**Four-axis palletizing robot arm, 10 kg**

**Who needs it**
- Contract packers who stack boxes and bags by hand. They run their own lines and pay for their own repairs.
- They want a floor-mounted, jointed arm that picks from a conveyor and stacks on pallets around it.

**Performance**
- 10 kg at the tool flange, gripper included; 300 N downward in hard moves.
- Flange reaches 1,400 mm from the waist axis at its best height, and 1,300 mm at every height from 200 to 1,000 mm above its mounting plate.
- Waist sweep at least 280°.
- Speeds: waist and shoulder 200°/s, elbow 240°/s, flange 360°/s.
- The load stays level within 0.5° without operator attention.

**Fits to**
- Pedestal plate 400 mm square: four M16 on a 260 mm square, two 10 mm dowels 196 mm apart, 149 mm ahead of its centre.
- Tool flange ISO 9409-1-50-4-M6.
- Our controller cabinet: 200 V servo drivers, 24 V brakes, 3,500 W.
- Gripper: air by 8 mm tube, 24 V at 2 A, six signals.

**Site and safety**
- Dusty halls, occasional splashes: IP54 for drives and electrical connectors.
- At most 180 kg, for the customer's small crane.
- Nothing sinks when power fails.
- ISO 10218-1. Hard stops at the ends of waist, shoulder and elbow travel, good for full speed with full load.

**Upkeep**
- Any motor or cable is changed on site with hand tools, without taking the arm apart.
- Position is kept while the robot is unplugged from its cabinet.

**Business**
- 200 a year.
- Aim: €8,000 to build, without cabinet.
- We mill, turn, weld, cut and bend sheet, and assemble. Regular suppliers offer forging, casting in sand and metal moulds, extrusion, plastic and rubber moulding, gear cutting, heat treatment, grinding, printing, coating and electronics.

## Design

**What the pallet asks of the links**

The hard points are the low far corner and the high far corner of the stack. I put the shoulder 204 mm ahead of the waist axis and 417 mm up, and use links of 596 and 728 mm. The flange sits 152 mm ahead of the wrist pivot and 102 mm below it. With the lower arm 58° forward and the forearm level, the radius is 204 + 505 + 728 + 152 = 1,589 mm. At 200 mm above the mounting plate it is still about 1,450 mm, and at 1,000 mm about 1,480 mm.

**Keeping the load level**

A motor at the wrist could hold the load level, but it means a fifth servo, reducer and driver. Two passive parallelograms do it with rods and standard rod ends, and that suits the cost aim. The payload's 152 mm offset then loads the rods and not the elbow or shoulder drive.

The rear cranks are 306 mm long, the front ones 163 mm at 45°. The front parallelogram folds flat with the forearm 45° up, so the controller stops at 25°. There the rod's lever is 163 × sin 20° = 56 mm, and 300 N at the flange puts 300 × 152 / 56 = 0.8 kN in the rod. The rod ends are rated at 52 kN. Left- and right-hand threads let the fitter trim the level by turning the rod.

**Where the elbow drive goes**

A drive on the turret with a push rod would take about 8.5 kg off the elbow, worth 8.5 × 9.81 × 0.505 = 42 N m at the shoulder. It also adds a crank, a rod and more wearing joints, on a turret that already carries the shoulder motor on one side and the arm on the other. I put the drive in the elbow and pay for it with light links.

**A shoulder without a balancer**

At full reach the payload asks 10 × 9.81 × 1.233 = 121 N m of the shoulder. With the arm's own weight I estimate 385 N m, against a reducer rated at 412. The elbow comes to an estimated 156 of 167 N m. A spring balancer would relieve the shoulder, but it is one more part for the customer to maintain.

So weight decides the material of the large pieces beyond the shoulder. The forearm is a 100 x 6 aluminium tube. The same tube in steel weighs 4 kg more at about 0.92 m, which is about 36 N m and more than the 27 N m left. Lower arm and elbow housing are A356 castings, and rods and triangle are 6061. Base and turret don't load the shoulder, so they are cast iron.

**Four drives, three sizes**

Waist and shoulder share one 1.5 kW motor, cycloidal reducer, adapter and pinion. At 121:1, 4,500 rpm gives 223°/s, and 4.8 × 121 = 581 N m exceeds the reducer's rating, so the reducer sets the limit. The peak is 1,029 N m. The elbow has a 1 kW motor and a smaller reducer of the same kind, 167 N m rated and 412 peak. The flange has a 400 W motor on a 50:1 strain wave unit with its own crossed-roller bearing. Every motor has a brake. The reducers' main bearings carry the tilting moments, so these joints have no others; a stop hit puts the waist's in doubt, as shown below.

**Leads round a solid waist**

A hollow reducer would pass the harness through the middle, but it would be a second type with an offset motor. I keep the solid one and lay the leads round the column in a rolling loop. The bend travels half the waist's angle, 84° at the stop, on runs of 110°. It rolls on an acetal floor inside a polypropylene wall, with a clamp at each end.

A corrugated conduit takes the trunks and air tube up the arm on two 85 mm pillars, which hold its loop clear of the triangle. Each lead has its plug at the upper end and crimp contacts at the lower, and is drawn in contacts first, so one can be changed alone. A battery board behind a hatch feeds the encoders through wires that bypass the main plugs.

**Stops that spare the upper rod**

The shoulder's steel dog sits under five reducer screws and on two dowels. It runs in a groove in the arm's hub between two polyurethane pads. Peak torque plus weight gives (1,029 + 385) / 0.0875 = 16 kN on a pad.

If the forearm rises too far, the front parallelogram nears its dead point. That stop therefore acts directly between elbow housing and triangle, at 27° up, so its force goes into the rear rod, about 10 kN in a hit, and not through the upper rod and wrist lever. The waist meets a dowelled block through a steel-cored buffer. The folding elbow meets a buffer on the lower arm.

**Making 200 a year**

That volume pays for sand-casting patterns, not for die-casting tools, and milling the large housings from solid would waste most of the block. The castings have about 1° of draft and about 2.5 mm of stock on machined faces. The aluminium ones are heat-treated to T6 before cutting. Steel plates under the lower arm's reducer bolts spread the heads' load over the softer casting.

Triangle, post, shelf and wrist lever are laser-cut plate. Pins, shafts and caps are turned. The forearm is a tube with two butt welds; peak elbow torque stresses it by 412,000 / 39,300 = 10 MPa, against a yield of about 115 beside the welds. Its wrist bore and ears are milled after welding, located from the root flange, so that weld distortion doesn't tilt the wrist. The small lead clamps are sintered nylon and need no mould.

**Building and repairing it**

The turret is set on the base and bolted from below. Shoulder drive, lower arm, elbow, forearm, wrist and levelling links follow, then the leads. Zeros are found with pins in reamed holes. Four M12 threads round the centre of mass take eye bolts.

The waist, shoulder and elbow motors each come off with their pinion after four screws, with the links supported first. The flange motor lifts out after four screws too, with its wave generator and a ring that holds the shaft seal between them. A seal in the wrist body would trap the generator, and the reducer would have to come off first. The generator's oval is about 1 mm longer than its 49.2 mm cup is wide, 50.2 mm in all, so the bore is 52 mm. Wrist and triangle turn on sealed 32005 taper bearings, set by ground rings. The waist reducer is the hardest to change: its bolts are reached only from under the foot.

**Check against the brief**

The model doesn't yet have the changes called for below: it still has the present buffers and mounts at the waist and folding elbow, the present shoulder pads and waist reducer, and a gripper socket with no stated seal, and it lacks the hose and lead from the elbow box to the gripper.

- Payload 10 kg: not shown. Static torque is within both ratings by estimate, with only about 7% in hand, so masses and levers must be worked out from the model, and the links lightened if needed. Acceleration at full reach draws on peak torque. To be tested.
- 300 N at the flange: about 630 N m at the shoulder and 300 at the elbow, below both peaks, but without the torque that accelerates the arm itself. To be tested.
- Reach: met, 1,589 mm at best and at least 1,440 mm from 200 to 1,000 mm high.
- Waist sweep: met, 330°.
- Speeds: rated 220, 222, 273 and 413°/s, within what motor speed and ratio allow; with full load at full reach, to be tested.
- Level within 0.5°: to be tested, at both ends of forearm travel, where a lever of only about 60 mm magnifies play.
- Pedestal and tool flange: met, with anchors on 260 mm, dowels 196 mm apart and 149 mm ahead, and four M6 on 50 mm; the foot is 326 mm square. The connector box overhangs the plate by about 120 mm at the back, and its plugs by more.
- Cabinet: voltages met. The motors add up to 4.4 kW, so the draw over a real cycle must be worked out, the axes accelerated more gently if it exceeds 3,500 W, and the result tested.
- Gripper services: met as far as the elbow box, missed from there to the gripper. Hose and lead must be added; their path, their clips and the slack for the wrist and for the flange's full turn either way have to be worked out and tried.
- IP54: drives, plugs and couplers are sealed; to be tested. The gripper's socket has no stated seal; an IP54 type must be specified, and tested with them. The drum and elbow box only cover insulated leads.
- Mass: met by estimate, about 150 kg of the 180 allowed; to be weighed.
- Power failure: brakes on all four axes. The shoulder's must hold 385 / 121 = 3.2 N m and the elbow's 1.3, which the motors' data have to confirm; holding to be tested.
- Hard stops at full speed: missed for the waist and the folding elbow, which are sized only for peak torque and a sinking arm. Both need buffers with a longer stroke, and mounts to match, worked out from the energy at full speed and load, plus the work that motor and weight add over the stroke, and then to be tested at that speed and load; the waist has 50° of sweep to spare for this, the elbow loses some fold. Shoulder and forearm-rise stops are sized for it by hand: the pads give by less than half, and the forearm stops within 9°, half of the way to the dead point; to be tested, with the waist reducer's bearings. A shoulder hit tilts these with about 3.8 kN m, where this size usually allows about 3.3 for a moment, so longer pads or a larger reducer are needed before release. A hit on the rise stop loads the triangle's four M6 stub screws heavily; their stress must be worked out, and larger ones fitted if it is too high. All stops are inspected after any hit.
- ISO 10218-1: missed until those stops, bearings and screws are resolved; the rest is to be assessed with the cabinet.
- Motor changes: met for waist, shoulder and elbow. The flange motor comes out upward, through a bore 1.8 mm wider than its generator is long; moving generator and seal ring to the new motor and refitting them on site has to be tried. Drawing in a single lead: to be tested.
- Position when unplugged: met, by the battery board; its AA cell, about 2,400 mAh, feeds four encoders at 0.05 mA each for 2,400 / 0.2 = 12,000 h.
- Conduit loop: its free shape is an estimate, to be watched on the first robot.
- Cost: not costed; quotes have to be set against the €8,000. Served by the passive levelling, shared large drives, solid waist reducer, sand castings and cut plate.

design.py (build123d, millimetres) builds the pieces and their assembly, and ends with product, the parts list, where each made piece names the folder of its shop programs. Its other words: bodies: what moves as one, the first standing still; joins: how the copies of a body hold; joints: a tree, each at 0 in the pose drawn; stops: copies that meet at the end of a range; loops: pins that close a linkage; couples: gears, screws, belts and cables; cables: drawn only; order: each copy with the way it comes from, and how far; show: about six seconds of the product at work; stands: false if it is held, hung or bolted down; mounted: what a wall, door or bench holds; carries: the load of its use; yearly: how many are made in a year; spec: the ratings, loads, sizes and flows of such a product; drives: what moves each axis; tools: tool points with their payload; unit: two parts of one bought reducer or screw. Part 1 of 6:

FILE: design.py
"""Four-axis palletizing arm, 10 kg: waist, shoulder, elbow and tool flange, with two parallelograms that keep the wrist level."""

import math
from functools import cache
from typing import NamedTuple

from build123d import *


def sin(angle):
    return math.sin(math.radians(angle))


def cos(angle):
    return math.cos(math.radians(angle))


def tan(angle):
    return math.tan(math.radians(angle))


def polar(radius, angle):
    return radius * cos(angle), radius * sin(angle)


def circle_of(d, count, first=0):
    return [polar(d / 2, first + 360 * k / count) for k in range(count)]


def facing(origin, out, x=None):
    """A working face: its normal points out of the metal."""
    return Plane(origin, x_dir=x or ((0, 1, 0) if abs(out[0]) > 0.99 else (1, 0, 0)), z_dir=out)


def top(z):
    return facing((0, 0, z), (0, 0, 1))


def under(z):
    return facing((0, 0, z), (0, 0, -1))


class Holes(NamedTuple):
    """A pattern of holes in a face. A tapped one is drawn at its major diameter."""
    face: Plane
    at: list
    d: float
    depth: float
    kind: str = "drill"  # drill, tap or ream
    blind: bool = False
    head: tuple = (0, 0)  # counterbore: diameter, depth
    sink: float = 0  # countersink diameter
    fine: float = 0  # pitch of a fine thread

    @property
    def pitch(self):
        return self.fine or PITCH[self.d]

    @property
    def core(self):
        """The drill's diameter."""
        return {"drill": self.d, "ream": self.d - 0.2, "tap": self.kind == "tap" and round((self.d - self.pitch) * 10 + 0.01) / 10}[self.kind]

    @property
    def drilled(self):
        """Depth of the drill's full diameter."""
        return self.depth + self.blind * (2 * self.pitch if self.kind == "tap" else self.kind == "ream")

    def seats(self, lift=0):
        """Where the screws' heads bear."""
        return [self.face.location * Pos(x, y, lift - self.head[1]) for x, y in self.at]


class Bore(NamedTuple):
    """A stepped bore: (diameter, depth from the face, lead-in chamfer) for each step."""
    face: Plane
    steps: list


PITCH = {3: 0.5, 4: 0.7, 5: 0.8, 6: 1, 8: 1.25, 10: 1.5, 12: 1.75, 14: 2}
CLEAR = {3: 3.4, 4: 4.5, 5: 5.5, 6: 6.6, 8: 9, 10: 11, 14: 15.5}
CAP_HEAD = {3: (5.5, 2.5), 4: (7, 3), 5: (8.5, 4), 6: (10, 5), 8: (13, 6), 10: (16, 8), 12: (18, 10), 14: (21, 12)}  # ISO 4762: head, key
DRILL_POINT = 140
DRAFT = 1.2  # of the sand castings
STOCK, ROOT_R = 2.5, 2.5  # left on them for machining; the fillet at a rib
PLAY, WIDE_PLAY = 0.03, 0.12  # taken off a spigot that slides into an H7 bore: a bored one, or a milled one
PILOT_PLAY = 0.02  # off each of the three pilots that centre a pinion in its reducer, 0.03 off centre in all; and off the wrist shaft
DOWEL_D, DOWEL_GRIP = 6, 0.01  # a dowel's tight hole is reamed this much under its size
DOWEL_SLOT = 2  # a slot for the second of two dowels is this much longer than wide
LEAD = 0.5  # lead-in chamfer
DRAW_GAP = 1  # a pin or stub is this much shorter than what its screws clamp

# ---------------------------------------------------------------- skeleton
SHOULDER_X, SHOULDER_Z = 204, 417
ARM_LENGTH, LEAN = 596, 20  # the lower arm leans back
FOREARM_LENGTH = 728
WRIST_REACH, FLANGE_DROP = 152, 102
REAR_CRANK = polar(306, 160)  # shoulder to post pin, and elbow to the triangle's rear pin
FRONT_CRANK_LENGTH, FRONT_CRANK_ANGLE = 163, 45  # elbow to the triangle's front pin, and wrist pivot to lever pin
FRONT_CRANK = polar(FRONT_CRANK_LENGTH, FRONT_CRANK_ANGLE)
ELBOW_X, ELBOW_Z = SHOULDER_X - ARM_LENGTH * sin(LEAN), SHOULDER_Z + ARM_LENGTH * cos(LEAN)
WRIST_X = ELBOW_X + FOREARM_LENGTH
WAIST_Z = 174  # output face of reducer 1
OUTPUT_Y = -84  # output faces of reducers 2 and 3
SPIGOT = 6  # how far an output flange sits in its link
TRIANGLE_Y, PLATE = -163, 20  # the triangle's far face; thickness of triangle, post and shelf
BALL_WIDTH, SPACER_WIDTH = 28, 5
ROD_OFFSET = BALL_WIDTH / 2 + SPACER_WIDTH  # from a plate to the middle of its rod
UPPER_ROD_Y, REAR_ROD_Y = TRIANGLE_Y + ROD_OFFSET, TRIANGLE_Y - PLATE - ROD_OFFSET
POST_Y = REAR_ROD_Y - ROD_OFFSET
SHOULDER_RANGE, ELBOW_RANGE, FOREARM_RISE = (-20, 78), (-35, 100), 25  # the controller's limits; the last is the forearm's, over level
OVERRUN, RISE_OVERRUN = 3, 2  # each mechanical stop is met this much beyond its limit; the forearm's, sooner


# ---------------------------------------------------------------- drives
class Servo(NamedTuple):
    frame: float
    body: float  # length behind the flange face, without the encoder cap
    cap: tuple  # width, length
    flange: float
    pilot: tuple  # diameter, height
    bolts: tuple  # circle, thread
    shaft: tuple  # diameter, length
    key: float
    ring: float  # outside of the O-ring under its flange
    sockets: list  # power and encoder: (height over the flange, reach from the axis)
    fins: int = 0


class Cycloid(NamedTuple):
    """A two-stage cycloidal reducer with its pinion and motor adapter. Heights count from the output face toward the motor."""
    size: float  # of its inner parts, against the large one
    length: float
    output_d: float
    output_bolts: tuple  # thread, circle of the outer four, circle of the middle two
    pilot_d: float
    flange: tuple  # diameter, from, to
    case_bolts: tuple  # thread, circle
    module: float
    hub_d: float  # of the pinion, where the lip seal runs
    seal_d: float
    pinion_screw: float
    adapter: tuple  # diameter, thickness, spigot diameter, spigot length
    adapter_bolts: tuple  # thread, circle
    motor_z: float
    servo: Servo

    @property
    def adapter_z(self):
        return self.motor_z - self.adapter[1]

    @property
    def output_points(self):
        _, outer, middle = self.output_bolts
        return [polar(d / 2, side + turn) for side in (90, 270) for d, turn in ((outer, -35), (middle, 0), (outer, 35))]

    @property
    def case_points(self):
        return circle_of(self.case_bolts[1], CASE_SCREWS, CASE_PITCH / 2)

    @property
    def groove(self):
        """For the O-ring on the output face: inner and outer diameter."""
        return self.output_d - 2 - 2 * FACE_GROOVE[0], self.output_d - 2


SERVO_130 = Servo(130, 145, (87, 44), 12, (110, 5), (145, 8), (22, 50), 6, 122, [(86, 89), (168, 68)], fins=23)
SERVO_80 = Servo(80, 150, (80, 40), 10, (70, 3), (90, 6), (19, 35), 6, 79, [(126, 81), (170, 68)])
SERVO_60 = Servo(60, 112, (60, 25), 8, (50, 3), (70, 5), (14, 30), 5, 59, [(100, 34), (124, 34)])
LARGE = Cycloid(1, 76, 135, (14, 100, 86), 160, (190, 31, 55), (8, 175), 1.25, 35, 52, 5, (176, 16, 130, 10), (8, 158), 126, SERVO_130)  # size 40E
SMALL = Cycloid(0.8, 65, 108, (10, 76, 66), 124, (145, 27, 47), (6, 135), 1, 30, 47, 4, (132, 14, 78, 9), (6, 114), 101, SERVO_80)  # size 20E
CASE_SCREWS = 16
CASE_PITCH = 360 / CASE_SCREWS
PINION_TEETH, PLANET_TEETH, RING_PINS, SHIFT, BACKLASH = 14, 42, 40, 0.25, 0.06
TOOTH_LEAD = 0.8  # a chamfer leads the pinion's teeth in between the planets
RATIO = 1 + RING_PINS * PLANET_TEETH // PINION_TEETH
CRANK_RADIUS, ECCENTRIC, PIN_CIRCLE, PIN_D = 35, 1.3, 136, 5  # in the large reducer
CORD, FACE_GROOVE, RING_GROOVE = 2, (3, 1.6), (2.8, 1.6)  # O-rings; their grooves' width and depth
SEAL_WIDTH, SEAL_PRESS = 7, 0.2  # of the lip seals; how much larger they are than their bores
BOLT_RING, SEAL_WASHER = {10: 16, 14: 20}, 1  # outside of the O-ring round each output bolt; the copper ring under a pinion's screw
PLUG_SIZE, PLUG_SPOT, VENT_Z = (10, 1, 11), 16, (88, 72.5)  # grease plugs: thread, pitch, depth; their spot face; where a vent meets the large and the small drive
WAVE_RATIO, WAVE_FLANGE, WAVE_NOSE, WAVE_LENGTH, WAVE_BOLTS = 50, (93, 12), (70, 41.5), 45.5, 82  # size 20 strain wave unit

# ---------------------------------------------------------------- base
FOOT, FOOT_HEIGHT, FOOT_CORNER, ANCHOR_PITCH = 326, 20, 25, 260
COLUMN_R, COLUMN_BORE_R, COLUMN_PLATE = 78, 68, 21
COLUMN_TOP = WAIST_Z + SPIGOT
BASE_GREASE_AT, BASE_EARTH_AT = (52, 12), (-105, 45)  # grease enters from the column's front, and rises at this x from this depth
DRUM_R, DRUM_TOP = 157.5, 203  # inside of the wrap cover; with the skirt off it lifts over the kerb and springs off forward
COVER_SHEET, SKIRT_SHEET, SHEET_BEND, SHEET_FLAT = 1.5, 0.8, 2, 2  # thicknesses, bend radius, and the flat between bend and roll
KERB_WIDTH, KERB_TOP, KERB_ANGLE = 9, 33, 122  # the low wall inside the cover's edge
BOX_HALF, BOX_TOP, BOX_FRONT, BOX_WALL, BOX_CLEAR_R, BOX_DRAFT = 101, 195, -113, 7, 152, 1
COVER_SEAT_Y, COVER_END = 103, -138
PANEL_TOP, PANEL_TILT, PANEL_LENGTH, PANEL_HALF, PANEL_THICK, PANEL_RIM = (-242, 203), 30, 163, 97, 4, 15
GASKET_THICK, GASKET_GAP = 1.5, 1.25
PANEL = facing((PANEL_TOP[0], 0, PANEL_TOP[1]), (-cos(PANEL_TILT), 0, sin(PANEL_TILT)), (-sin(PANEL_TILT), 0, -cos(PANEL_TILT)))  # x runs down the slope
PANEL_SEAT = PANEL.offset(-PANEL_THICK - GASKET_GAP)
PANEL_POINTS = [(s, y) for s in (7.5, PANEL_LENGTH - 7.5) for y in (-86, 0, 86)] + [(PANEL_LENGTH / 2, y) for y in (-90, 90)]
SOCKET_POINTS, SOCKET_FLANGE, SOCKET_PITCH, SOCKET_D = [(101, -52), (101, 52)], 60, 50, 40
SOCKET_SCREW_POINTS = [(s + a * SOCKET_PITCH / 2, y + b * SOCKET_PITCH / 2) for s, y in SOCKET_POINTS for a in (-1, 1) for b in (-1, 1)]
AIR_POINT, EARTH_POINT, AIR_THREAD = (40, 63), (141, -45), 14
BOARD_SIZE, BOARD_THICK, BOARD_AT, STANDOFF, STANDOFF_FLOOR = (80, 40), 1.6, (44.5, -15), 10, 4  # encoder battery board, across the panel
BOARD_POINTS = [(a * (BOARD_SIZE[0] / 2 - 4.5), b * (BOARD_SIZE[1] / 2 - 4.5)) for a in (-1, 1) for b in (-1, 1)]
CELL_AT, CELL_PEGS = (-26, 5), [(2.75, 6), (49.25, -6)]  # the AA cell's holder, 17 high, and its two pegs
BACKUP_POINTS = [(5.5 + 7.5 * k, -8.5) for k in range(4)]  # an outlet for each encoder
HOOD_SCREW, HOOD_ROOM, HOOD_FLOOR, HOOD_CORNER = 35, (83, 43), 2.5, 4.5  # the hood holds that board, and shuts it off from the 200 V socket
HOOD_SIZE, HOOD_POINTS = (130, 57, HOOD_SCREW - PANEL_THICK - GASKET_GAP), [(-59.5, 0), (59.5, 0)]
HATCH_SIZE, HATCH_GAP, HATCH_POINTS = (106, 49), 0.4, [(-46.5, 0), (46.5, 0)]  # the battery's lid, flush in the panel
BACKUP_D, BACKUP_THREAD, BACKUP_GLAND_AT, BACKUP_GLAND = 3, (16, 1.5), (17, 11), (19, 14)  # their pairs; the gland, along the hood and behind its mouth; its hexagon and height
BACKUP_HOLES = circle_of(2 * BACKUP_D, 4, 45)
BOOT_DEPTH, BOOT_LENGTH, BOOT_WALL = 48, 18, 1  # behind the panel, the pairs enter the green leads in a boot
SCALLOP_D, SCALLOP_DEPTH = 18, 9  # at the corners of the panel's seat
STOP_X, STOP_SIZE, STOP_CORNER = -194, (30, 46, 28), 7
STOP_Z = BOX_TOP + 2
STOP_POINTS, STOP_DOWEL_POINTS = [(0, -12), (0, 12)], [(-8, 0), (8, 0)]
WAIST_ZERO_X, WAIST_ZERO_D = -184, 4  # a pin through the turret's rear lug into the stop block finds the waist's zero
LOOP_LAYERS, LOOP_RUN, LEAD_GRIP = (18, 32), 110, 0.6  # the leads round the waist: heights over their clamp's sole, degrees of each run
LOOP = [(132, 0, 9), (134, 1, 7), (108, 0, 9), (106, 1, 7), (120, 0, 12), (115.5, 1, 10), (125.5, 1, 8)]  # radius, layer and size of each
CLAMP_ANGLE, CLAMP_SPAN, CLAMP_SIZE, CLAMP_POINTS = 245, (96, 144), (20, 45), [(99.5, 0), (140.5, 0)]  # the split clamps at both ends of that loop
LINER_R, LINER_SHEET, LINER_TOP, LINER_GAP, LINER_GATE = 146, 2, 215, 1, (42, 120)  # the loop rolls inside this wall; its seam in degrees; half angle and top of the leads' way in
TRACK_R, TRACK_THICK, TRACK_ARC, TRACK_SCREWS = (90.5, LINER_R - 0.5), 10, (8, 240), (96, (25, 125, 225))  # and on this floor, with its angles from the clamp
COVER_SCREW_X, COVER_SCREW_Z, KERB_SCREW_Z, KERB_SCREW_ANGLES = -131, (30, 81, 132, 183), 26, (-90, 0, 90)

# ---------------------------------------------------------------- turret
TURRET_Z = WAIST_Z + LARGE.flange[2]  # its underside
RIM_R, RIM_TOP, FLARE, BOWL_R, BOWL_Z, BOWL_WALL = 163, 243, (131, 266), 100, 343, 9
LIP_R, LIP_Z, LIP_WALL, SKIRT_HEIGHT, SKIRT_EAR, SKIRT_GAP, SKIRT_SEAM = 161.5, 217, 9, 30, 12, 3, 13
WEB_HALF, BARREL_R, WEB_BLEND, WEB_EDGE = 66, 105, 14, 5
WEB_RISE, WEB_UNDER, THROAT_X, TOWER_TOP = 44, 30, 149, 351  # slopes of the web's upper and lower edge
BLOCK_R, BLOCK_HALF, SHELF_Z, TOWER_HALF, TOWER_FRONT, TURRET_WALL = 167, 106, 302, 72, -94, 9
BUFFER_X, BUFFER_D, BUFFER_HEIGHT, LUG_TOP, MARK_X = 183, 30, 24, 249, -189
BUSH_D, BUSH_BORE, BUSH_HEIGHT, BUFFER_GRIP = 18, 12.5, 12, 0.4  # the buffer's steel core is this bush and the head of an M12 screw
CREST_X, CREST_TOP, CREST_HALF = (-55, -8), 126, 60  # a lug on the barrel, behind the arm, from the shoulder axis
LIFT_THREAD, CREST_LIFT_POINTS, SHELF_LIFT_POINTS = 12, [(-28, -38), (-28, 38)], [(-140, -135), (-150, 91)]  # for four eye bolts round the centre of mass
DOG_R, DOG_SPREAD, DOG_TOOTH, DOG_FOOT, DOG_HEIGHT = (80.5, 95), 51, 31, 15, 77  # the shoulder's stop, under five screws of its reducer; half angles of its foot and tooth
DOG_TURN, DOG_NOTCH, DOG_DOWEL = -CASE_PITCH / 2, (14, 8), 8  # from straight down; the notches for three screw heads; two dowels pass the reducer's flange
CONDUIT_AT, CONDUIT_D, CONDUIT_THREAD = (-129, -42), 35, 36
LEAD_BOSS, LEAD_BOSS_Y, LEAD_THREAD = (-88, 270), 134, 32  # where the leads of motors 1 and 2 come out
WAIST_VENT, SHOULDER_VENT, VENT_BOSS_R = (-30, 120, 268), (30, 96), 12  # where their plugs sit
DRAIN_Y, DRAIN_D = (112, 78), 10  # drains the waist motor's bowl through the vent's boss
SHELF_POINTS = [(x, side * 90) for x in (-118, -98) for side in (-1, 1)]
SHELF_DOWEL_POINTS = [(-132, -86), (-132, 86)]
SHELF_REAR, SHELF_FRONT = -218, -44
POST_X, POST_Z = SHOULDER_X + REAR_CRANK[0], SHOULDER_Z + REAR_CRANK[1]
POST_FOOT, POST_HEEL, POST_TENON = (122, 60, 15), -144, (40, 14)
POST_FOOT_AT = (SHELF_FRONT - POST_FOOT[0] / 2, POST_Y - PLATE / 2)
POST_FOOT_POINTS = [(a * 51, b * 18) for a in (-1, 1) for b in (-1, 1)]
POST_DOWEL_POINTS = [(-30, 21), (30, -21)]

# ---------------------------------------------------------------- lower arm: x along it, z outward from its inner face
ARM_HUB_R, ARM_HALF, ARM_WAIST, ARM_BLEND = (95.5, 72), (80, 66), (70, 530), 70  # at the shoulder and the elbow
ARM_CROWN, ARM_PARTING, ARM_EDGE = [(-110, 62), (170, 66, 600), (540, 48, 600), (700, 48)], 9, 6
POCKET_R, CHANNEL_HALF, POCKET_FLOOR, CHANNEL_FLOOR, POCKET_DRAFT = (72, 53), (54, 41), 24, 33, 6
RIB_AT, RIB_WIDTH, RIB_TOP, RIB_SADDLE = (144, 297, 452), 12, 47, 40
HOLDER_AT, HOLDER_PAD, HOLDER_SIZE = (179, 382), (19, 64, 40), (19, 43, 46)
PILLAR_D, PILLAR_HEIGHT = 18, 85  # under each holder, so that the conduit's loop swings clear of the triangle's front corner
BOLT_PAD_R, BOLT_PAD_Z, BOLT_PLATE = (17.5, 12), 27, 5  # a steel plate on each pad spreads the load of three bolt heads
GREASE_AT = -50  # the shoulder's inlet
ELBOW_GREASE_R, ELBOW_GREASE_D = 45, 6  # the elbow's lies outside the triangle's hub, under its front window; its passage stays inside the O-ring
DOG_WAY_R, DOG_WAY_DEPTH, DOG_WAY_CORNER = (79, 102), 53, 6.5  # the stop dog runs in this groove in the hub's inner face
PAD_R, PAD_ARC, PAD_SUNK = (80, 94.5), 28, 3  # a pad lies against each end of it, and has room to bulge outward
TONGUE_ARC, TONGUE_DEPTH, TONGUE_END = 12, 12, 6  # its screw passes a tongue beyond that end, out of the dog's reach
FOLD_R, FOLD_ANGLE, FOLD_OUT, FOLD_BUFFER = 104, 8, 14, (25, 20)  # the elbow's buffer: its tip from the elbow axis, behind the arm's middle line and off the inner face; its size
FOLD_BLOCK, FOLD_RECESS, FOLD_POINTS = (40, 22, 30), 3, [(-12, 0), (12, 0)]  # carries that buffer, let into the arm
SHOULDER_ZERO_R, ELBOW_ZERO_R, ELBOW_ZERO_ANGLE, ELBOW_ZERO_AT = 118, 96, 6, -30  # pins through the arm find the shoulder's 0 and the elbow's -30
STUB_FOOT, STUB_D, STUB_SEAT, STUB_BOLTS, STUB_RING, STUB_LAND, JOURNAL_D = (46, 8), 36, 20, 24, 40, 11, 25

# ---------------------------------------------------------------- elbow and forearm: from the elbow axis
ELBOW_R, ELBOW_HALF = 82.5, 70
NECK_R, NECK_X, NECK_BORE_R = 66.5, 152, 50
SADDLE, SADDLE_HALF, SADDLE_TOP, SADDLE_BOTTOM = (-85, 111), 59, 83.5, -5
FOLD_LUG_R, FOLD_LUG_BACK, FOLD_LUG_Y = (78, 118), 64.5, -76  # meets the elbow's buffer; its back lies this far from the arm's middle line
STRIKER_Z, STRIKER_FRONT, STRIKER_EASE, STRIKER_Y = (77, 99), 116, 7, (-123, 52)  # a bar across the saddle meets the triangle's buffer as the forearm rises
STRIKER_REBATE, STRIKER_POINTS, STRIKER_DOWEL_POINTS, STRIKER_DOWEL = 88, *([(101.5, side * y) for side in (-1, 1)] for y in (22, 42)), 10
WRIST_CONDUIT_D, WRIST_CONDUIT_AT, ELBOW_VENT_X = 15, (116, -34), 20
CASE_X, CASE_BOTTOM, CASE_HALF, CASE_TAB, CASE_SHEET, CASE_BEND = -145, -38, 48, -24, 2.5, 3  # the cable box
CASE_POINTS = [(x, y) for x in (-74, -36) for y in (-30, 30)]
GLAND_AT, OUTLET_AT, SIGNAL_AT = (-111, 14), (-30, -16), (-29, 36)  # x and y on its top; y and z on its back
GROMMETS = [(-128, -13, 9), (-128, 32, 7), (-123, 10, WRIST_CONDUIT_D)]  # x, y and cable in its bottom
COUPLER_SIZE, COUPLER_AT, COUPLER_THREADS = (28, 24, 20), [(-127, -6, -8), (-127, 26, -8)], (20, 18)  # power and signal, on the inside of its back
COUPLER_POINTS, TRUNK_PLUG = [(-7, 0), (7, 0)], (24, 21)  # their screws; diameter and height of their plugs
TUBE_D, TUBE_WALL, ROOT_THICK, ROOT_BOLTS, ROOT_BORE, ROOT_SPIGOT = 100, 6, 15, 118, 80, (104, 4)
ROOT_NECK, BACKING_D, BACKING = 25, 87.5, 6  # the weld neck, and the spigots in the tube's raw bore that back its two butt welds
ROOT_DOWEL_POINTS = circle_of(ROOT_BOLTS, 2, 22.5)
LUG_CAP, LUG_R, LUG_HALF, LUG_SLOT, LUG_CABLE_Z = (-92, -77), 30.5, 30, 24, 29  # from the wrist pivot
WRIST_LEADS, LEAD_PITCH = (6, 5), 6.6  # motor 4's power and encoder lead, and how far apart they are clamped
LUG_BEND_AT, LUG_BEND, LUG_HEADINGS = (-2, 41), 19, (-25, 36)  # between the ears a clamp takes the conduit's end, and turns the leads to the middle of their swing
LUG_CLAMP_HALF, LUG_CLAMP_Z, LUG_CLAMP_PLAY, LUG_CLAMP_POINTS = 16, (6, 36), 0.2, [(-8, -20), (-8, 20)]
SLIT, PINCH_X, PINCH_SEAT = 2, 18.5, 12  # each ear is slit, and a screw draws it shut on the shaft
TUBE_FROM = NECK_X + ROOT_THICK + ROOT_NECK
TUBE_LENGTH = FOREARM_LENGTH + LUG_CAP[0] - TUBE_FROM

# ---------------------------------------------------------------- wrist: from its pivot
CHEEK_R, CHEEK_IN, WRIST_HALF, WRIST_TOP, WRIST_BOTTOM, CHEEK_FALL, CHEEK_RISE, WRIST_SLOT = 38, 31, 56, -21, -71, 20, 30, 95
TOOL_D, TOOL_THICK, TOOL_BOLTS, TOOL_RECESS, TOOL_FIXING, TOOL_PILOT = 63, 19, 50, (31.5, 6), 45, (30, 3)  # ISO 9409-1-50-4-M6
WAVE_Z = TOOL_THICK + WAVE_LENGTH - FLANGE_DROP
TAPER_D, TAPER_WIDTH, TAPER_Y, SLEEVE_D, SHAFT_BORE = 47, 15, 39, 32, 14  # 32005 bearings, the sleeves that space them from the lug, the hollow shaft
WAVE_RING, GENERATOR_HUB = 66, (30, 12.5)  # outside of the O-ring at the strain wave unit; where the lip seal between it and its motor runs
CARRIER_D, CARRIER_DEPTH, CARRIER_SEAL_D, CARRIER_CHAMFER, GENERATOR_WAY = 58.6, 10.2, 47, 2.7, 52  # a ring under the motor holds that seal; the O-ring on its chamfer seals ring, motor and wrist at once; the generator's oval passes the bore below
WAVE_GREASE_Z, WAVE_GREASE_D, WAVE_GREASE_ANGLES = 4.2, 2.5, (90, 30)  # inlet and vent, over the unit
FLANGE_ZERO_AT = (106, 40)  # a gauge on the tool flange's dowel is pinned here to find its zero
GRIP_AT, GRIP_HEADING, GRIP_SIZE, GRIP_POINTS = (134, 49, 36), 72, (12, 26, 7), [(6, -9), (6, 9)]  # behind the motor its leads enter their second clamp
BOW_AT, BOW_HEADING, BOW_DRIFT = (126, 44, 10), 55, 0.3  # the leads rise to it from behind the near cheek
STAND_THICK, STAND_EDGE, STAND_POINTS = 6, 5, [(128, -28), (142, -28)]  # that clamp's stand
CHEEK_CUT, DIP_END, DIP_Y, DIP_Z = 70, 114, 8, -30  # from this x on the far cheek is cut down, and the leads' bow has a dip to swing in
CHEEK_POINTS = circle_of(65, 8)
LEVER_POINTS, LEVER_DOWEL = [polar(50.5, -90 + turn) for turn in (-15, 15)], polar(50.5, -90)  # x along the lever
LEVER_THICK, LEVER_BEND, LEVER_ANGLE, LEVER_FLAT, LEVER_HEEL = 10, 25, 50, 42, (8, -22, 40)  # the crank's two bends are as round as its plate needs

# ---------------------------------------------------------------- levelling links
TRIANGLE_HUB_R, PIN_BOSS_R, MEMBER, STRUT_ANGLE, WINDOW_R = 37, 20, 25, 116, 10
PIVOT_SPACE, PIVOT_BORE, PIVOT_BOLTS, END_PLATE = 18, 38, 61, (30, 8)  # two 32005 bearings stand back to back, this far apart, in the triangle and its hub
MEMBER_TILT = math.degrees(math.atan2(FRONT_CRANK[1] - REAR_CRANK[1], FRONT_CRANK[0] - REAR_CRANK[0]))  # of the upper member
MEMBER_R = FRONT_CRANK_LENGTH * sin(FRONT_CRANK_ANGLE - MEMBER_TILT) + PIN_BOSS_R - MEMBER / 2  # its middle, from the elbow axis
RISE_BUFFER, RISE_FACE, RISE_Y, RISE_POINTS = (24, 44, 48), 47, -100, [(0, -11), (0, 11)]  # behind it: the buffer's size, its face along the member, and its screws
BRACKET_FOOT, BRACKET_HEEL, BRACKET_SCREWS, BRACKET_DOWELS, BRACKET_DOWEL = (-105, 70, 18), -80, (-95, 20, 60), (-45, 40), 8  # carries that buffer
CAP_D, CAP_THICK, CAP_DOME, CAP_BORE, CAP_BOLTS = 64, 4, (42, 13), 36, 55
ROD_D, ROD_WALL, ROD_END_GAP, ROD_FLATS, ROD_THREAD_LENGTH = 30, 5, 59, (27, 40), 32
EYE_D, EYE_WIDTH, EYE_BORE, EYE_NECK, EYE_LENGTH, BALL_D, ROD_PITCH = 54, 20, 22, 37, 84, 38.1, 1.5  # size 22 rod ends
LOCK_NUT = (32, 11)
PIN_HEAD, PIN_BOLTS, PIN_CAP_THICK = (34, 4), 14, 4


# ================================================================ modelling helpers
def corner_path(corners):
    """Corners (x, y), or (x, y, radius), or (x, y, -chamfer), as runs of one point, two (a chamfer) or three (an arc)."""
    runs = []
    for before, here, after in zip([corners[-1], *corners], corners, [*corners[1:], corners[0]]):
        p, size = Vector(*here[:2]), here[2] if len(here) > 2 else 0
        a, b = (Vector(*before[:2]) - p).normalized(), (Vector(*after[:2]) - p).normalized()
        half = a.get_angle(b) / 2
        if size > 0:
            runs.append([p + a * (size / tan(half)), p + (a + b).normalized() * (size / sin(half) - size), p + b * (size / tan(half))])
        else:
            runs.append([p - a * size, p - b * size] if size else [p])
    return runs


def outline(corners):
    """The face inside corner_path, looking along +z."""
    if sum(a[0] * b[1] - a[1] * b[0] for a, b in zip(corners, [*corners[1:], corners[0]])) < 0:
        corners = corners[::-1]
    runs, edges = corner_path(corners), []
    for run, following in zip(runs, [*runs[1:], runs[0]]):
        if len(run) > 1:
            edges.append(Edge.make_line(*run) if len(run) == 2 else Edge.make_three_point_arc(*run))
        if (following[0] - run[-1]).length > 1e-6:
            edges.append(Edge.make_line(run[-1], following[0]))
    return Face(Wire(edges))


def belt(circles):
    """The face inside a belt round circles (x, y, radius), listed anticlockwise."""
    lines = []
    for (x0, y0, r0), (x1, y1, r1) in zip(circles, [*circles[1:], circles[0]]):
        out = math.degrees(math.atan2(y1 - y0, x1 - x0) - math.acos((r0 - r1) / math.hypot(x1 - x0, y1 - y0)))
        lines.append(Edge.make_line(Vector(x0, y0) + polar(r0, out), Vector(x1, y1) + polar(r1, out)))
    arcs = [Edge.make_tangent_arc(a @ 1, a % 1, b @ 0) for a, b in zip(lines, [*lines[1:], lines[0]])]
    return Face(Wire([edge for pair in zip(lines, arcs) for edge in pair]))


def span(x0, x1, y0, y1, radius=0):
    return outline([(x0, y0, radius), (x1, y0, radius), (x1, y1, radius), (x0, y1, radius)])


def sector(radii, first, last, corner=0):
    """Part of a ring, between two angles."""
    first, last = sorted((first, last))
    arcs = [Edge.make_three_point_arc(*[polar(r, angle) for angle in (a, (a + b) / 2, b)]) for r, a, b in ((radii[1], first, last), (radii[0], last, first))]
    face = Face(Wire([edge for a, b in (arcs, arcs[::-1]) for edge in (a, Edge.make_line(a @ 1, b @ 0))]))
    return face.fillet_2d(corner, face.vertices()) if corner else face


def mirrored(points):
    return [(x, -y, *rest) for x, y, *rest in points[::-1]]


def turn(corners, about=Plane.XY, mode=Mode.ADD):
    """Revolves corners (radius, height) about a plane's normal."""
    revolve(Plane(about.origin, about.x_dir, -about.y_dir) * outline(corners), Axis(about.origin, about.z_dir), mode=mode)


def sleeve(bore, d, z0, z1, about=Plane.XY, mode=Mode.ADD):
    turn([(bore / 2, z0), (d / 2, z0), (d / 2, z1), (bore / 2, z1)], about, mode)


def raise_face(face, plane, height, taper=0, mode=Mode.ADD):
    extrude(plane * face, height, plane.z_dir, taper=taper, mode=mode)


def drafted(face, half, plane=Plane.XZ):
    """A prism that reaches half to each side of a parting plane, with draft both ways."""
    with BuildPart() as prism:
        raise_face(face, plane, half, DRAFT)
        mirror(about=plane)
    return prism.part


def cutter(corners):
    return Solid.revolve(Plane.XZ * outline(corners), 360, Axis.Z)


def drill(*patterns):
    for holes in patterns:
        r, (head_d, head_depth) = holes.d / 2, holes.head
        mouth = [(head_d / 2, 0), (head_d / 2, -head_depth), (r, -head_depth)] if head_d else [(holes.sink / 2, 0), (r, r - holes.sink / 2)] if holes.sink else [(r, 0)]
        end = [(r, -holes.depth), (0, -holes.depth)]
        if holes.blind:
            step = [(r, -holes.depth), (holes.core / 2, -holes.depth)] if holes.kind != "drill" else []
            end = [*step, (holes.core / 2, -holes.drilled), (0, -holes.drilled - holes.core / 2 / tan(DRILL_POINT / 2))]
        tool = cutter([(0, 0), *mouth, *end])
        add([holes.face.location * Pos(x, y) * tool for x, y in holes.at], mode=Mode.SUBTRACT)


def bore(*bores, clear=0):
    """Cuts stepped bores; clear is how far the first step reaches out beyond the face."""
    for face, steps in bores:
        corners, level = [(0, clear)], clear
        for d, depth, lead in steps:
            corners += [(d / 2 + lead, level), (d / 2, level - lead)] if lead else [(d / 2, level)]
            corners.append((d / 2, level := -depth))
        turn([*corners, (0, level)], face, Mode.SUBTRACT)


def shave(face, region, height=2 * STOCK + 4):
    """Takes off what stands over a region of a face."""
    raise_face(region, face, height, mode=Mode.SUBTRACT)


def hexagon(across_flats):
    return outline([polar(across_flats / 2 / cos(30), 60 * k) for k in range(6)])


def disc(d, x=0, y=0):
    return Face(Wire.make_circle(d / 2, Plane((x, y, 0))))


def gear(module, teeth, shift, first=0):
    """An involute spur gear of 20 degrees, with a tooth at the angle first."""
    pitch_r = module * teeth / 2
    base_r, tip_r, root_r = pitch_r * cos(20), pitch_r + module * (1 + shift), pitch_r - module * (1.25 - shift)

    def half_tooth(r):
        pressure = math.acos(min(base_r / r, 1))
        return math.degrees((math.pi / 2 + 2 * shift * tan(20) - BACKLASH / module) / teeth + tan(20) - math.radians(20) - math.tan(pressure) + pressure)

    start = max(base_r, root_r)
    radii, edges = [start + (tip_r - start) * k / 4 for k in range(5)], []
    for k in range(teeth):
        at = first + 360 * k / teeth
        rising, falling = ([Vector(polar(r, at + way * half_tooth(r))) for r in radii[::-way]] for way in (-1, 1))
        feet = [Vector(polar(root_r, at + turned)) for turned in (-half_tooth(start), half_tooth(start), 180 / teeth, 360 / teeth - half_tooth(start))]
        edges += [Edge.make_spline(rising), Edge.make_three_point_arc(rising[-1], polar(tip_r, at), falling[0]), Edge.make_spline(falling), Edge.make_three_point_arc(*feet[1:])]
        if start > root_r:
            edges += [Edge.make_line(feet[0], rising[0]), Edge.make_line(falling[-1], feet[1])]
    return Face(Wire(edges))


def dowel_holes(face, at, depth, tight=False, blind=True, d=DOWEL_D):
    """For dowels, and for the pins that find an axis's zero."""
    return Holes(face, at, d - tight * DOWEL_GRIP, depth, "ream", blind)


def dowel_slot(holes):
    """In the face of two dowel holes: the second is drawn out in line with the first, so that it only clocks the piece and both dowels enter."""
    (x0, y0), (x1, y1) = holes.at
    dx, dy = polar(DOWEL_SLOT / 2, math.degrees(math.atan2(y1 - y0, x1 - x0)))
    return belt([(x1 + side * dx, y1 + side * dy, (holes.d + PLAY) / 2) for side in (-1, 1)])


def cut_dowel_slot(holes):
    raise_face(dowel_slot(holes), holes.face, -holes.depth, mode=Mode.SUBTRACT)


def ring_groove(outer):
    """For an O-ring in a face: inner and outer diameter."""
    return outer - 2 * FACE_GROOVE[0], outer


def output_seat(drive, face):
    """The recess for a reducer's output flange."""
    return Bore(face, [(drive.output_d, SPIGOT, 1)])


def bolt_ring_pockets(drive, face):
    """The output bolts stand inside the face's O-ring, so each has one of its own."""
    return Holes(face.offset(-SPIGOT), drive.output_points, BOLT_RING[drive.output_bolts[0]], FACE_GROOVE[1])


def vent(face, length):
    """The passage by which old grease leaves a drive, and the thread for its plug."""
    d, pitch, depth = PLUG_SIZE
    return [Holes(face, [(0, 0)], d - pitch, length), Holes(face, [(0, 0)], d, depth, "tap", True, fine=pitch)]


def cut_output_seat(drive, face):
    bore(output_seat(drive, face))
    drill(bolt_ring_pockets(drive, face))
    sleeve(*drive.groove, -SPIGOT - FACE_GROOVE[1], -SPIGOT, face, Mode.SUBTRACT)


def reducer_seat(drive, frame, recess=0):
    """The bores for a reducer's case and its motor adapter, from the output side; recess is how deep the case's flange lies."""
    seat = drive.flange[2]
    steps = [(drive.pilot_d, recess + drive.length + 2 - seat, 1), (drive.adapter[2], recess + drive.adapter_z - seat, 0)]
    return Bore(Plane(frame * Location(under(seat - recess))), [(drive.flange[0] + 2, recess, 0)] * bool(recess) + steps)


def adapter_seat(drive, frame, recess):
    return Bore(Plane(frame * Location(top(drive.adapter_z + recess))), [(drive.adapter[0] + 3, recess, 0), (drive.adapter[2], recess + 2, 1)])


def case_taps(drive, frame):
    thread = drive.case_bolts[0]
    return Holes(Plane(frame * Location(under(drive.flange[2]))), drive.case_points, thread, 2 * thread + 3, "tap", True)


def adapter_taps(drive, frame):
    thread, circle = drive.adapter_bolts
    return Holes(Plane(frame * Location(top(drive.adapter_z))), circle_of(circle, 4), thread, 2 * thread + 2, "tap", True)


# ================================================================ base: foot, column and connector box in one iron casting
BASE_SEAT = top(COLUMN_TOP)
BASE_ANCHORS = Holes(top(FOOT_HEIGHT), circle_of(ANCHOR_PITCH * math.sqrt(2), 4, 45), 18, FOOT_HEIGHT, head=(32, 2))  # for M16
BASE_DOWELS = Holes(under(0), [(FOOT / 2 - 14, side * (ANCHOR_PITCH / 2 - 32)) for side in (-1, 1)], 10, FOOT_HEIGHT, "ream")
BASE_BOLTS = Holes(under(WAIST_Z - COLUMN_PLATE - STOCK), LARGE.output_points, CLEAR[14], COLUMN_PLATE + STOCK, head=(24, STOCK))
BASE_GREASE = Holes(facing((COLUMN_R + 0.5, 0, WAIST_Z - BASE_GREASE_AT[1]), (1, 0, 0)), [(0, 0)], PLUG_SIZE[0], 30, "tap", True, fine=PLUG_SIZE[1])
BASE_GREASE_RISER = Holes(top(WAIST_Z), [(BASE_GREASE_AT[0], 0)], 8, BASE_GREASE_AT[1], blind=True)
BASE_EARTH_TAP = Holes(facing((*BASE_EARTH_AT, FOOT_HEIGHT), (0, 0, 1), (-1, 0, 0)), [(0, 0)], 6, 12, "tap", True)
BASE_STOP_TAPS = Holes(top(STOP_Z), [(STOP_X + x, y) for x, y in STOP_POINTS], 8, 20, "tap")
BASE_STOP_DOWELS = dowel_holes(top(STOP_Z), [(STOP_X + x, y) for x, y in STOP_DOWEL_POINTS], 10, tight=True)
BASE_PANEL_TAPS = Holes(PANEL_SEAT, PANEL_POINTS, 4, 9, "tap", True)
BASE_SCALLOPS = Holes(PANEL_SEAT, [(s, side * (BOX_HALF - 1)) for s in (0, PANEL_LENGTH) for side in (-1, 1)], SCALLOP_D, SCALLOP_DEPTH)
BASE_COVER_TAPS = [Holes(facing((0, side * COVER_SEAT_Y, 0), (0, side, 0)), [(COVER_SCREW_X, -side * z) for z in COVER_SCREW_Z], 4, 8, "tap", True) for side in (-1, 1)]
BASE_CLAMP_TAPS = Holes(facing((0, 0, FOOT_HEIGHT), (0, 0, 1), (*polar(1, CLAMP_ANGLE), 0)), CLAMP_POINTS, 4, 12, "tap", True)
BASE_TRACK_TAPS = Holes(top(FOOT_HEIGHT), [polar(TRACK_SCREWS[0], CLAMP_ANGLE + angle) for angle in TRACK_SCREWS[1]], 4, 12, "tap", True)
BASE_KERB_TAPS = [Holes(facing((*polar(DRUM_R, angle), KERB_SCREW_Z), (*polar(1, angle), 0), (0, 0, 1)), [(0, 0)], 4, KERB_WIDTH + 1, "tap") for angle in KERB_SCREW_ANGLES]


def on_panel(s, out):
    """x and z of a point s down the panel, and out from it."""
    point = PANEL.from_local_coords((s, 0, out))
    return point.X, point.Z


def box_side(inset, out):
    """The connector box from the side, inset from its skin; its mouth lies out from the panel's face."""
    floor, roof = FOOT_HEIGHT + inset, BOX_TOP - inset
    upper, lower = on_panel(inset, out), on_panel(PANEL_LENGTH - inset, out)
    front = BOX_FRONT + inset
    lip = [(upper[0] + (upper[1] - roof) / tan(PANEL_TILT), roof, 6), upper] if upper[1] > roof else [(upper[0] + (roof - upper[1]) * tan(PANEL_TILT), roof)]
    return outline([lower, (lower[0] + (lower[1] - floor) / tan(PANEL_TILT), floor, 6), (front, floor), (front, roof), *lip])


@cache
def base_outside():
    """As cast, without its hollows."""
    seat = -PANEL_THICK - GASKET_GAP
    with BuildPart() as box:
        raise_face(span(-FOOT - 50, 0, -BOX_HALF, BOX_HALF), top(FOOT_HEIGHT), BOX_TOP, BOX_DRAFT)
        extrude(Plane.XZ * box_side(0, seat + STOCK), BOX_HALF + 1, both=True, mode=Mode.INTERSECT)
        sides = [face for face in box.faces() if abs(face.normal_at().Y) > 0.9]
        fillet([edge for face in sides for edge in face.edges() if edge.center().Z > BOX_TOP - 1], 4)
        for side in (-1, 1):  # pads for the cover's ends
            raise_face(span(COVER_END - 1, BOX_FRONT, side * (BOX_HALF - 10), side * (COVER_SEAT_Y + 2)), top(FOOT_HEIGHT), BOX_TOP - FOOT_HEIGHT)
        sleeve(0, 2 * BOX_CLEAR_R, 0, DRUM_TOP, mode=Mode.SUBTRACT)  # the turret's harness clamp swings past
        raise_face(span(STOP_X - STOP_SIZE[0] / 2 - 2, STOP_X + STOP_SIZE[0] / 2 + 2, -STOP_SIZE[1] / 2 - 2, STOP_SIZE[1] / 2 + 2, 6), top(BOX_TOP - 1), STOP_Z + 3 - BOX_TOP, 3)
    with BuildPart() as kerb:
        turn([(DRUM_R - KERB_WIDTH - 0.5, FOOT_HEIGHT), (DRUM_R, FOOT_HEIGHT), (DRUM_R - 0.25, KERB_TOP, 1.5), (DRUM_R - KERB_WIDTH, KERB_TOP, 1.5)])
        raise_face(span(DRUM_R * cos(KERB_ANGLE), FOOT, -FOOT, FOOT), top(FOOT_HEIGHT), KERB_TOP, 3, Mode.INTERSECT)
    with BuildPart() as base:
        half = FOOT / 2 + STOCK
        raise_face(span(-half, half, -half, half, FOOT_CORNER + STOCK), under(FOOT_HEIGHT), FOOT_HEIGHT + STOCK, DRAFT)
        root = COLUMN_R + (COLUMN_TOP - FOOT_HEIGHT) * tan(DRAFT)
        turn([(0, 1), (root + 9, 1), (root + 9, FOOT_HEIGHT), (root, FOOT_HEIGHT, 8), (COLUMN_R, COLUMN_TOP + STOCK), (0, COLUMN_TOP + STOCK)])
        add([box.part, kerb.part])
    return base.part

@cache
def base_rooms():
    """The hollows of the column and of the box."""
    with BuildPart() as column:
        roof = WAIST_Z - COLUMN_PLATE - STOCK
        turn([(0, -10), (COLUMN_BORE_R + 4, -10), (COLUMN_BORE_R, roof, 5), (0, roof)])
    with BuildPart() as box:
        extrude(Plane.XZ * box_side(BOX_WALL, -22), BOX_HALF - 3 - BOX_WALL, both=True)
        fillet([edge for edge in box.edges() if edge.center().X < BOX_FRONT and (abs(edge.center().Y) > 1 or edge.center().Z > 2 * FOOT_HEIGHT)], 4)
        raise_face(span(PANEL_RIM, PANEL_LENGTH - PANEL_RIM, PANEL_RIM - PANEL_HALF, PANEL_HALF - PANEL_RIM, 10), PANEL.offset(-30), 35)
        boss = span(STOP_X - 14, STOP_X + 14, -STOP_SIZE[1] / 2 - 2, STOP_SIZE[1] / 2 + 2, 10)
        raise_face(boss, top(STOP_Z - BASE_STOP_TAPS.depth), BASE_STOP_TAPS.depth, mode=Mode.SUBTRACT)
    return column.part, box.part


def foot_outline():
    return span(-FOOT / 2, FOOT / 2, -FOOT / 2, FOOT / 2, FOOT_CORNER)


def make_base():
    with BuildPart() as base:
        add(base_outside())
        add(list(base_rooms()), mode=Mode.SUBTRACT)
        shave(under(0), span(-FOOT, FOOT, -FOOT, FOOT))
        raise_face(span(-FOOT, FOOT, -FOOT, FOOT).cut(foot_outline()), top(0), FOOT_HEIGHT, mode=Mode.SUBTRACT)
        shave(BASE_SEAT, disc(2 * COLUMN_R + 10))
        cut_output_seat(LARGE, BASE_SEAT)
        shave(top(STOP_Z), span(STOP_X - 20, STOP_X + 20, -30, 30))
        shave(PANEL_SEAT, span(-10, PANEL_LENGTH + 10, -BOX_HALF - 5, BOX_HALF + 5))
        for side in (-1, 1):
            raise_face(span(COVER_END - 5, BOX_FRONT + 5, side * COVER_SEAT_Y, side * (COVER_SEAT_Y + 5)), top(FOOT_HEIGHT), BOX_TOP, mode=Mode.SUBTRACT)
        drill(BASE_ANCHORS, BASE_DOWELS, BASE_BOLTS, BASE_GREASE, BASE_GREASE_RISER, BASE_EARTH_TAP, BASE_STOP_TAPS, BASE_STOP_DOWELS, BASE_SCALLOPS, BASE_PANEL_TAPS, BASE_CLAMP_TAPS, BASE_TRACK_TAPS, *BASE_COVER_TAPS, *BASE_KERB_TAPS)
    return base.part


# ================================================================ turret: motor bowl, shoulder barrel and cable tower in one iron casting
DRIVE_1 = Location(facing((0, 0, WAIST_Z), (0, 0, 1), (-1, 0, 0)))  # x points to the motor's plugs
DRIVE_2 = Location(facing((SHOULDER_X, OUTPUT_Y, SHOULDER_Z), (0, 1, 0), (0, 0, -1)))
TURRET_WAIST_BORE, TURRET_WAIST_ADAPTER = reducer_seat(LARGE, DRIVE_1), adapter_seat(LARGE, DRIVE_1, STOCK + 1)
TURRET_SHOULDER_BORE = reducer_seat(LARGE, DRIVE_2, WEB_HALF + OUTPUT_Y + LARGE.flange[2])
TURRET_SHOULDER_ADAPTER = adapter_seat(LARGE, DRIVE_2, WEB_HALF - OUTPUT_Y - LARGE.adapter_z)
TURRET_BUFFER_TAP = Holes(under(TURRET_Z), [(BUFFER_X, 0)], 12, LUG_TOP - TURRET_Z, "tap")
TURRET_WAIST_ZERO = Holes(under(TURRET_Z), [(WAIST_ZERO_X, 0)], WAIST_ZERO_D, LUG_TOP - TURRET_Z, "ream")
TURRET_SHOULDER_ZERO = dowel_holes(facing((SHOULDER_X, -CREST_HALF, SHOULDER_Z), (0, -1, 0)), [polar(SHOULDER_ZERO_R, 90 + LEAN)], 10)
TURRET_LIFT_TAPS = Holes(facing((SHOULDER_X, 0, SHOULDER_Z + CREST_TOP), (0, 0, 1)), CREST_LIFT_POINTS, LIFT_THREAD, 25, "tap", True, head=(31, 3))
TURRET_CLAMP_TAPS = Holes(facing((0, 0, TURRET_Z), (0, 0, -1), (*polar(1, CLAMP_ANGLE), 0)), CLAMP_POINTS, 4, 12, "tap", True)
DOG_DOWEL_POINTS = [polar(LARGE.case_bolts[1] / 2, DOG_TURN + side * CASE_PITCH / 2) for side in (-1, 1)]  # in the reducer's flange
TURRET_DOG_DOWELS = dowel_holes(case_taps(LARGE, DRIVE_2).face, DOG_DOWEL_POINTS, 12, tight=True, d=DOG_DOWEL)
TURRET_DRAIN = Holes(facing((WAIST_VENT[0], DRAIN_Y[0], WAIST_Z + LARGE.adapter_z + DRAIN_D / 2 - LEAD), (0, 1, 0)), [(0, 0)], DRAIN_D, DRAIN_Y[0] - DRAIN_Y[1], blind=True)
TURRET_SHELF_TAPS = Holes(top(SHELF_Z), SHELF_POINTS, 10, 15, "tap")
TURRET_SHELF_DOWELS = dowel_holes(top(SHELF_Z), SHELF_DOWEL_POINTS, 10, tight=True)
TURRET_CONDUIT_TAP = Holes(top(TOWER_TOP + 1), [CONDUIT_AT], CONDUIT_THREAD, TURRET_WALL + 5, "tap", head=(48, 3), fine=1.5)
TURRET_LEAD_TAP = Holes(facing((LEAD_BOSS[0], LEAD_BOSS_Y, LEAD_BOSS[1]), (0, 1, 0)), [(0, 0)], LEAD_THREAD, LEAD_BOSS_Y - BLOCK_HALF + TURRET_WALL, "tap", fine=1.5)

TURRET_VENTS = [vent(facing(WAIST_VENT, (0, 1, 0)), 68), vent(facing((SHOULDER_X + SHOULDER_VENT[0], OUTPUT_Y + VENT_Z[0], SHOULDER_Z + SHOULDER_VENT[1]), (0, 0, 1)), 44)]


def turret_plan(radius):
    """A level section through bowl and web."""
    x = math.sqrt((radius + WEB_BLEND) ** 2 - (WEB_HALF + WEB_BLEND) ** 2)
    touch, front = Vector(x, WEB_HALF + WEB_BLEND) * (radius / (radius + WEB_BLEND)), SHOULDER_X + BARREL_R + 10
    with BuildSketch() as plan:
        with BuildLine():
            ThreePointArc(touch, (-radius, 0), (touch.X, -touch.Y))
            RadiusArc((touch.X, -touch.Y), (x, -WEB_HALF), WEB_BLEND)
            Polyline((x, -WEB_HALF), (front, -WEB_HALF), (front, WEB_HALF), (x, WEB_HALF))
            RadiusArc((x, WEB_HALF), touch, WEB_BLEND)
        make_face()
    return plan.face()


def turret_side():
    """The turret's head from the side: level over the tower, up to the barrel, round it, and back to the throat."""
    def at_barrel(angle, radius=BARREL_R):
        return Vector(SHOULDER_X, SHOULDER_Z) + polar(radius, angle)

    upper, lower = at_barrel(90 + WEB_RISE), at_barrel(WEB_UNDER - 90)
    knee = (upper.X - (upper.Y - TOWER_TOP) / tan(WEB_RISE), TOWER_TOP, 150)
    throat = (THROAT_X, lower.Y - (lower.X - THROAT_X) * tan(WEB_UNDER), 24)
    quarter = (180 + WEB_RISE - WEB_UNDER) / 4
    barrel = [(*tuple(at_barrel(WEB_UNDER - 90 + k * quarter, BARREL_R / cos(quarter)))[:2], BARREL_R) for k in (1, 3)]
    return outline([(-BLOCK_R - 10, TURRET_Z), (THROAT_X, TURRET_Z), throat, *barrel, knee, (-BLOCK_R - 10, TOWER_TOP)])


def rear_plan(radius, front, half, corner):
    """The rear block or the tower from above."""
    with BuildSketch() as plan:
        Circle(radius)
        add(span(-radius - 5, front, -half, half), mode=Mode.INTERSECT)
        fillet([v for v in plan.vertices() if abs(v.Y) > 1], corner)
    return plan.face()


@cache
def turret_outside():
    """As cast, without its hollows."""
    side = drafted(turret_side(), RIM_R)
    slope = (FLARE[0] - BOWL_R) / (BOWL_Z - FLARE[1])
    low = RIM_TOP - 5
    with BuildPart() as head:
        loft([top(low) * turret_plan(BOWL_R + slope * (BOWL_Z - low)), top(BOWL_Z) * turret_plan(BOWL_R)], ruled=True)
        raise_face(turret_plan(BOWL_R), top(BOWL_Z), SHOULDER_Z)
        add(side, mode=Mode.INTERSECT)
        rim = [edge for edge in head.edges() if edge.center().Z > low + 1 and abs(edge.center().Y) > 5 and side.shell().distance_to(edge @ 0.5) < 0.01 and abs((edge % 0.5).Y) < 0.99]
        fillet(rim, WEB_EDGE)
    with BuildPart() as tower:
        raise_face(rear_plan(BLOCK_R, -RIM_R / 3, TOWER_HALF, 12), top(SHELF_Z - 5), TOWER_TOP)
        add(drafted(span(-BLOCK_R - 10, TOWER_FRONT, TURRET_Z, TOWER_TOP + 1), RIM_R), mode=Mode.INTERSECT)
        fillet([edge for edge in tower.edges() if min(v.Z for v in edge.vertices()) > TOWER_TOP - 5 and abs(edge.center().Y) > 5], 7)
    with BuildPart() as block:
        raise_face(rear_plan(BLOCK_R, -RIM_R / 6, BLOCK_HALF, 10), top(TURRET_Z - STOCK), SHELF_Z)
        add(drafted(span(-BLOCK_R - 10, SHELF_FRONT, LIP_Z, SHELF_Z + STOCK + 1.5), RIM_R), mode=Mode.INTERSECT)
    with BuildPart() as lug:  # carries the waist buffer
        nose = BUFFER_X + BUFFER_D / 2
        raise_face(belt([(RIM_R - 25, 0, BUFFER_D / 2 + 5), (BUFFER_X, 0, BUFFER_D / 2)]), top(TURRET_Z - STOCK), 30)
        add(drafted(outline([(RIM_R - 50, LIP_Z), (nose + 5, LIP_Z), (nose + 5, LUG_TOP - 5), (RIM_R - 50, LUG_TOP + 6)]), 30), mode=Mode.INTERSECT)
        fillet([edge for edge in lug.edges() if min(v.Z for v in edge.vertices()) > TURRET_Z and abs(edge.center().Y) > 1], 6)
    with BuildPart() as turret:
        turn([(0, LIP_Z - STOCK), (RIM_R, LIP_Z - STOCK), (RIM_R, RIM_TOP, 8), FLARE, (FLARE[0] - 25, FLARE[1] + 18), (0, FLARE[1] + 18)])
        mark = outline([(MARK_X, TURRET_Z - STOCK), (-RIM_R + 5, TURRET_Z - STOCK), (-RIM_R + 5, LUG_TOP + 12), (-BLOCK_R + 1, LUG_TOP + 12), (-BLOCK_R - 2, LUG_TOP - 2, 9), (MARK_X, LUG_TOP - 4)])
        crest = outline([(CREST_X[0], BARREL_R - 25), (CREST_X[0], CREST_TOP, 6), (CREST_X[1], CREST_TOP, 6), (CREST_X[1], BARREL_R - 5)])
        add([head.part, tower.part, block.part, lug.part, drafted(mark, 12), Pos(SHOULDER_X, 0, SHOULDER_Z) * drafted(crest, CREST_HALF)])
        raise_face(disc(LEAD_THREAD + 14), TURRET_LEAD_TAP.face.offset(-50), 50 + STOCK, DRAFT)
    return turret.part


def clamp_rib():
    """Hangs from the flare and carries the harness clamp."""
    return span(LARGE.flange[0] / 2, CLAMP_SPAN[1] + 1, 1 - CLAMP_SIZE[0] / 2, CLAMP_SIZE[0] / 2 - 1, 3)
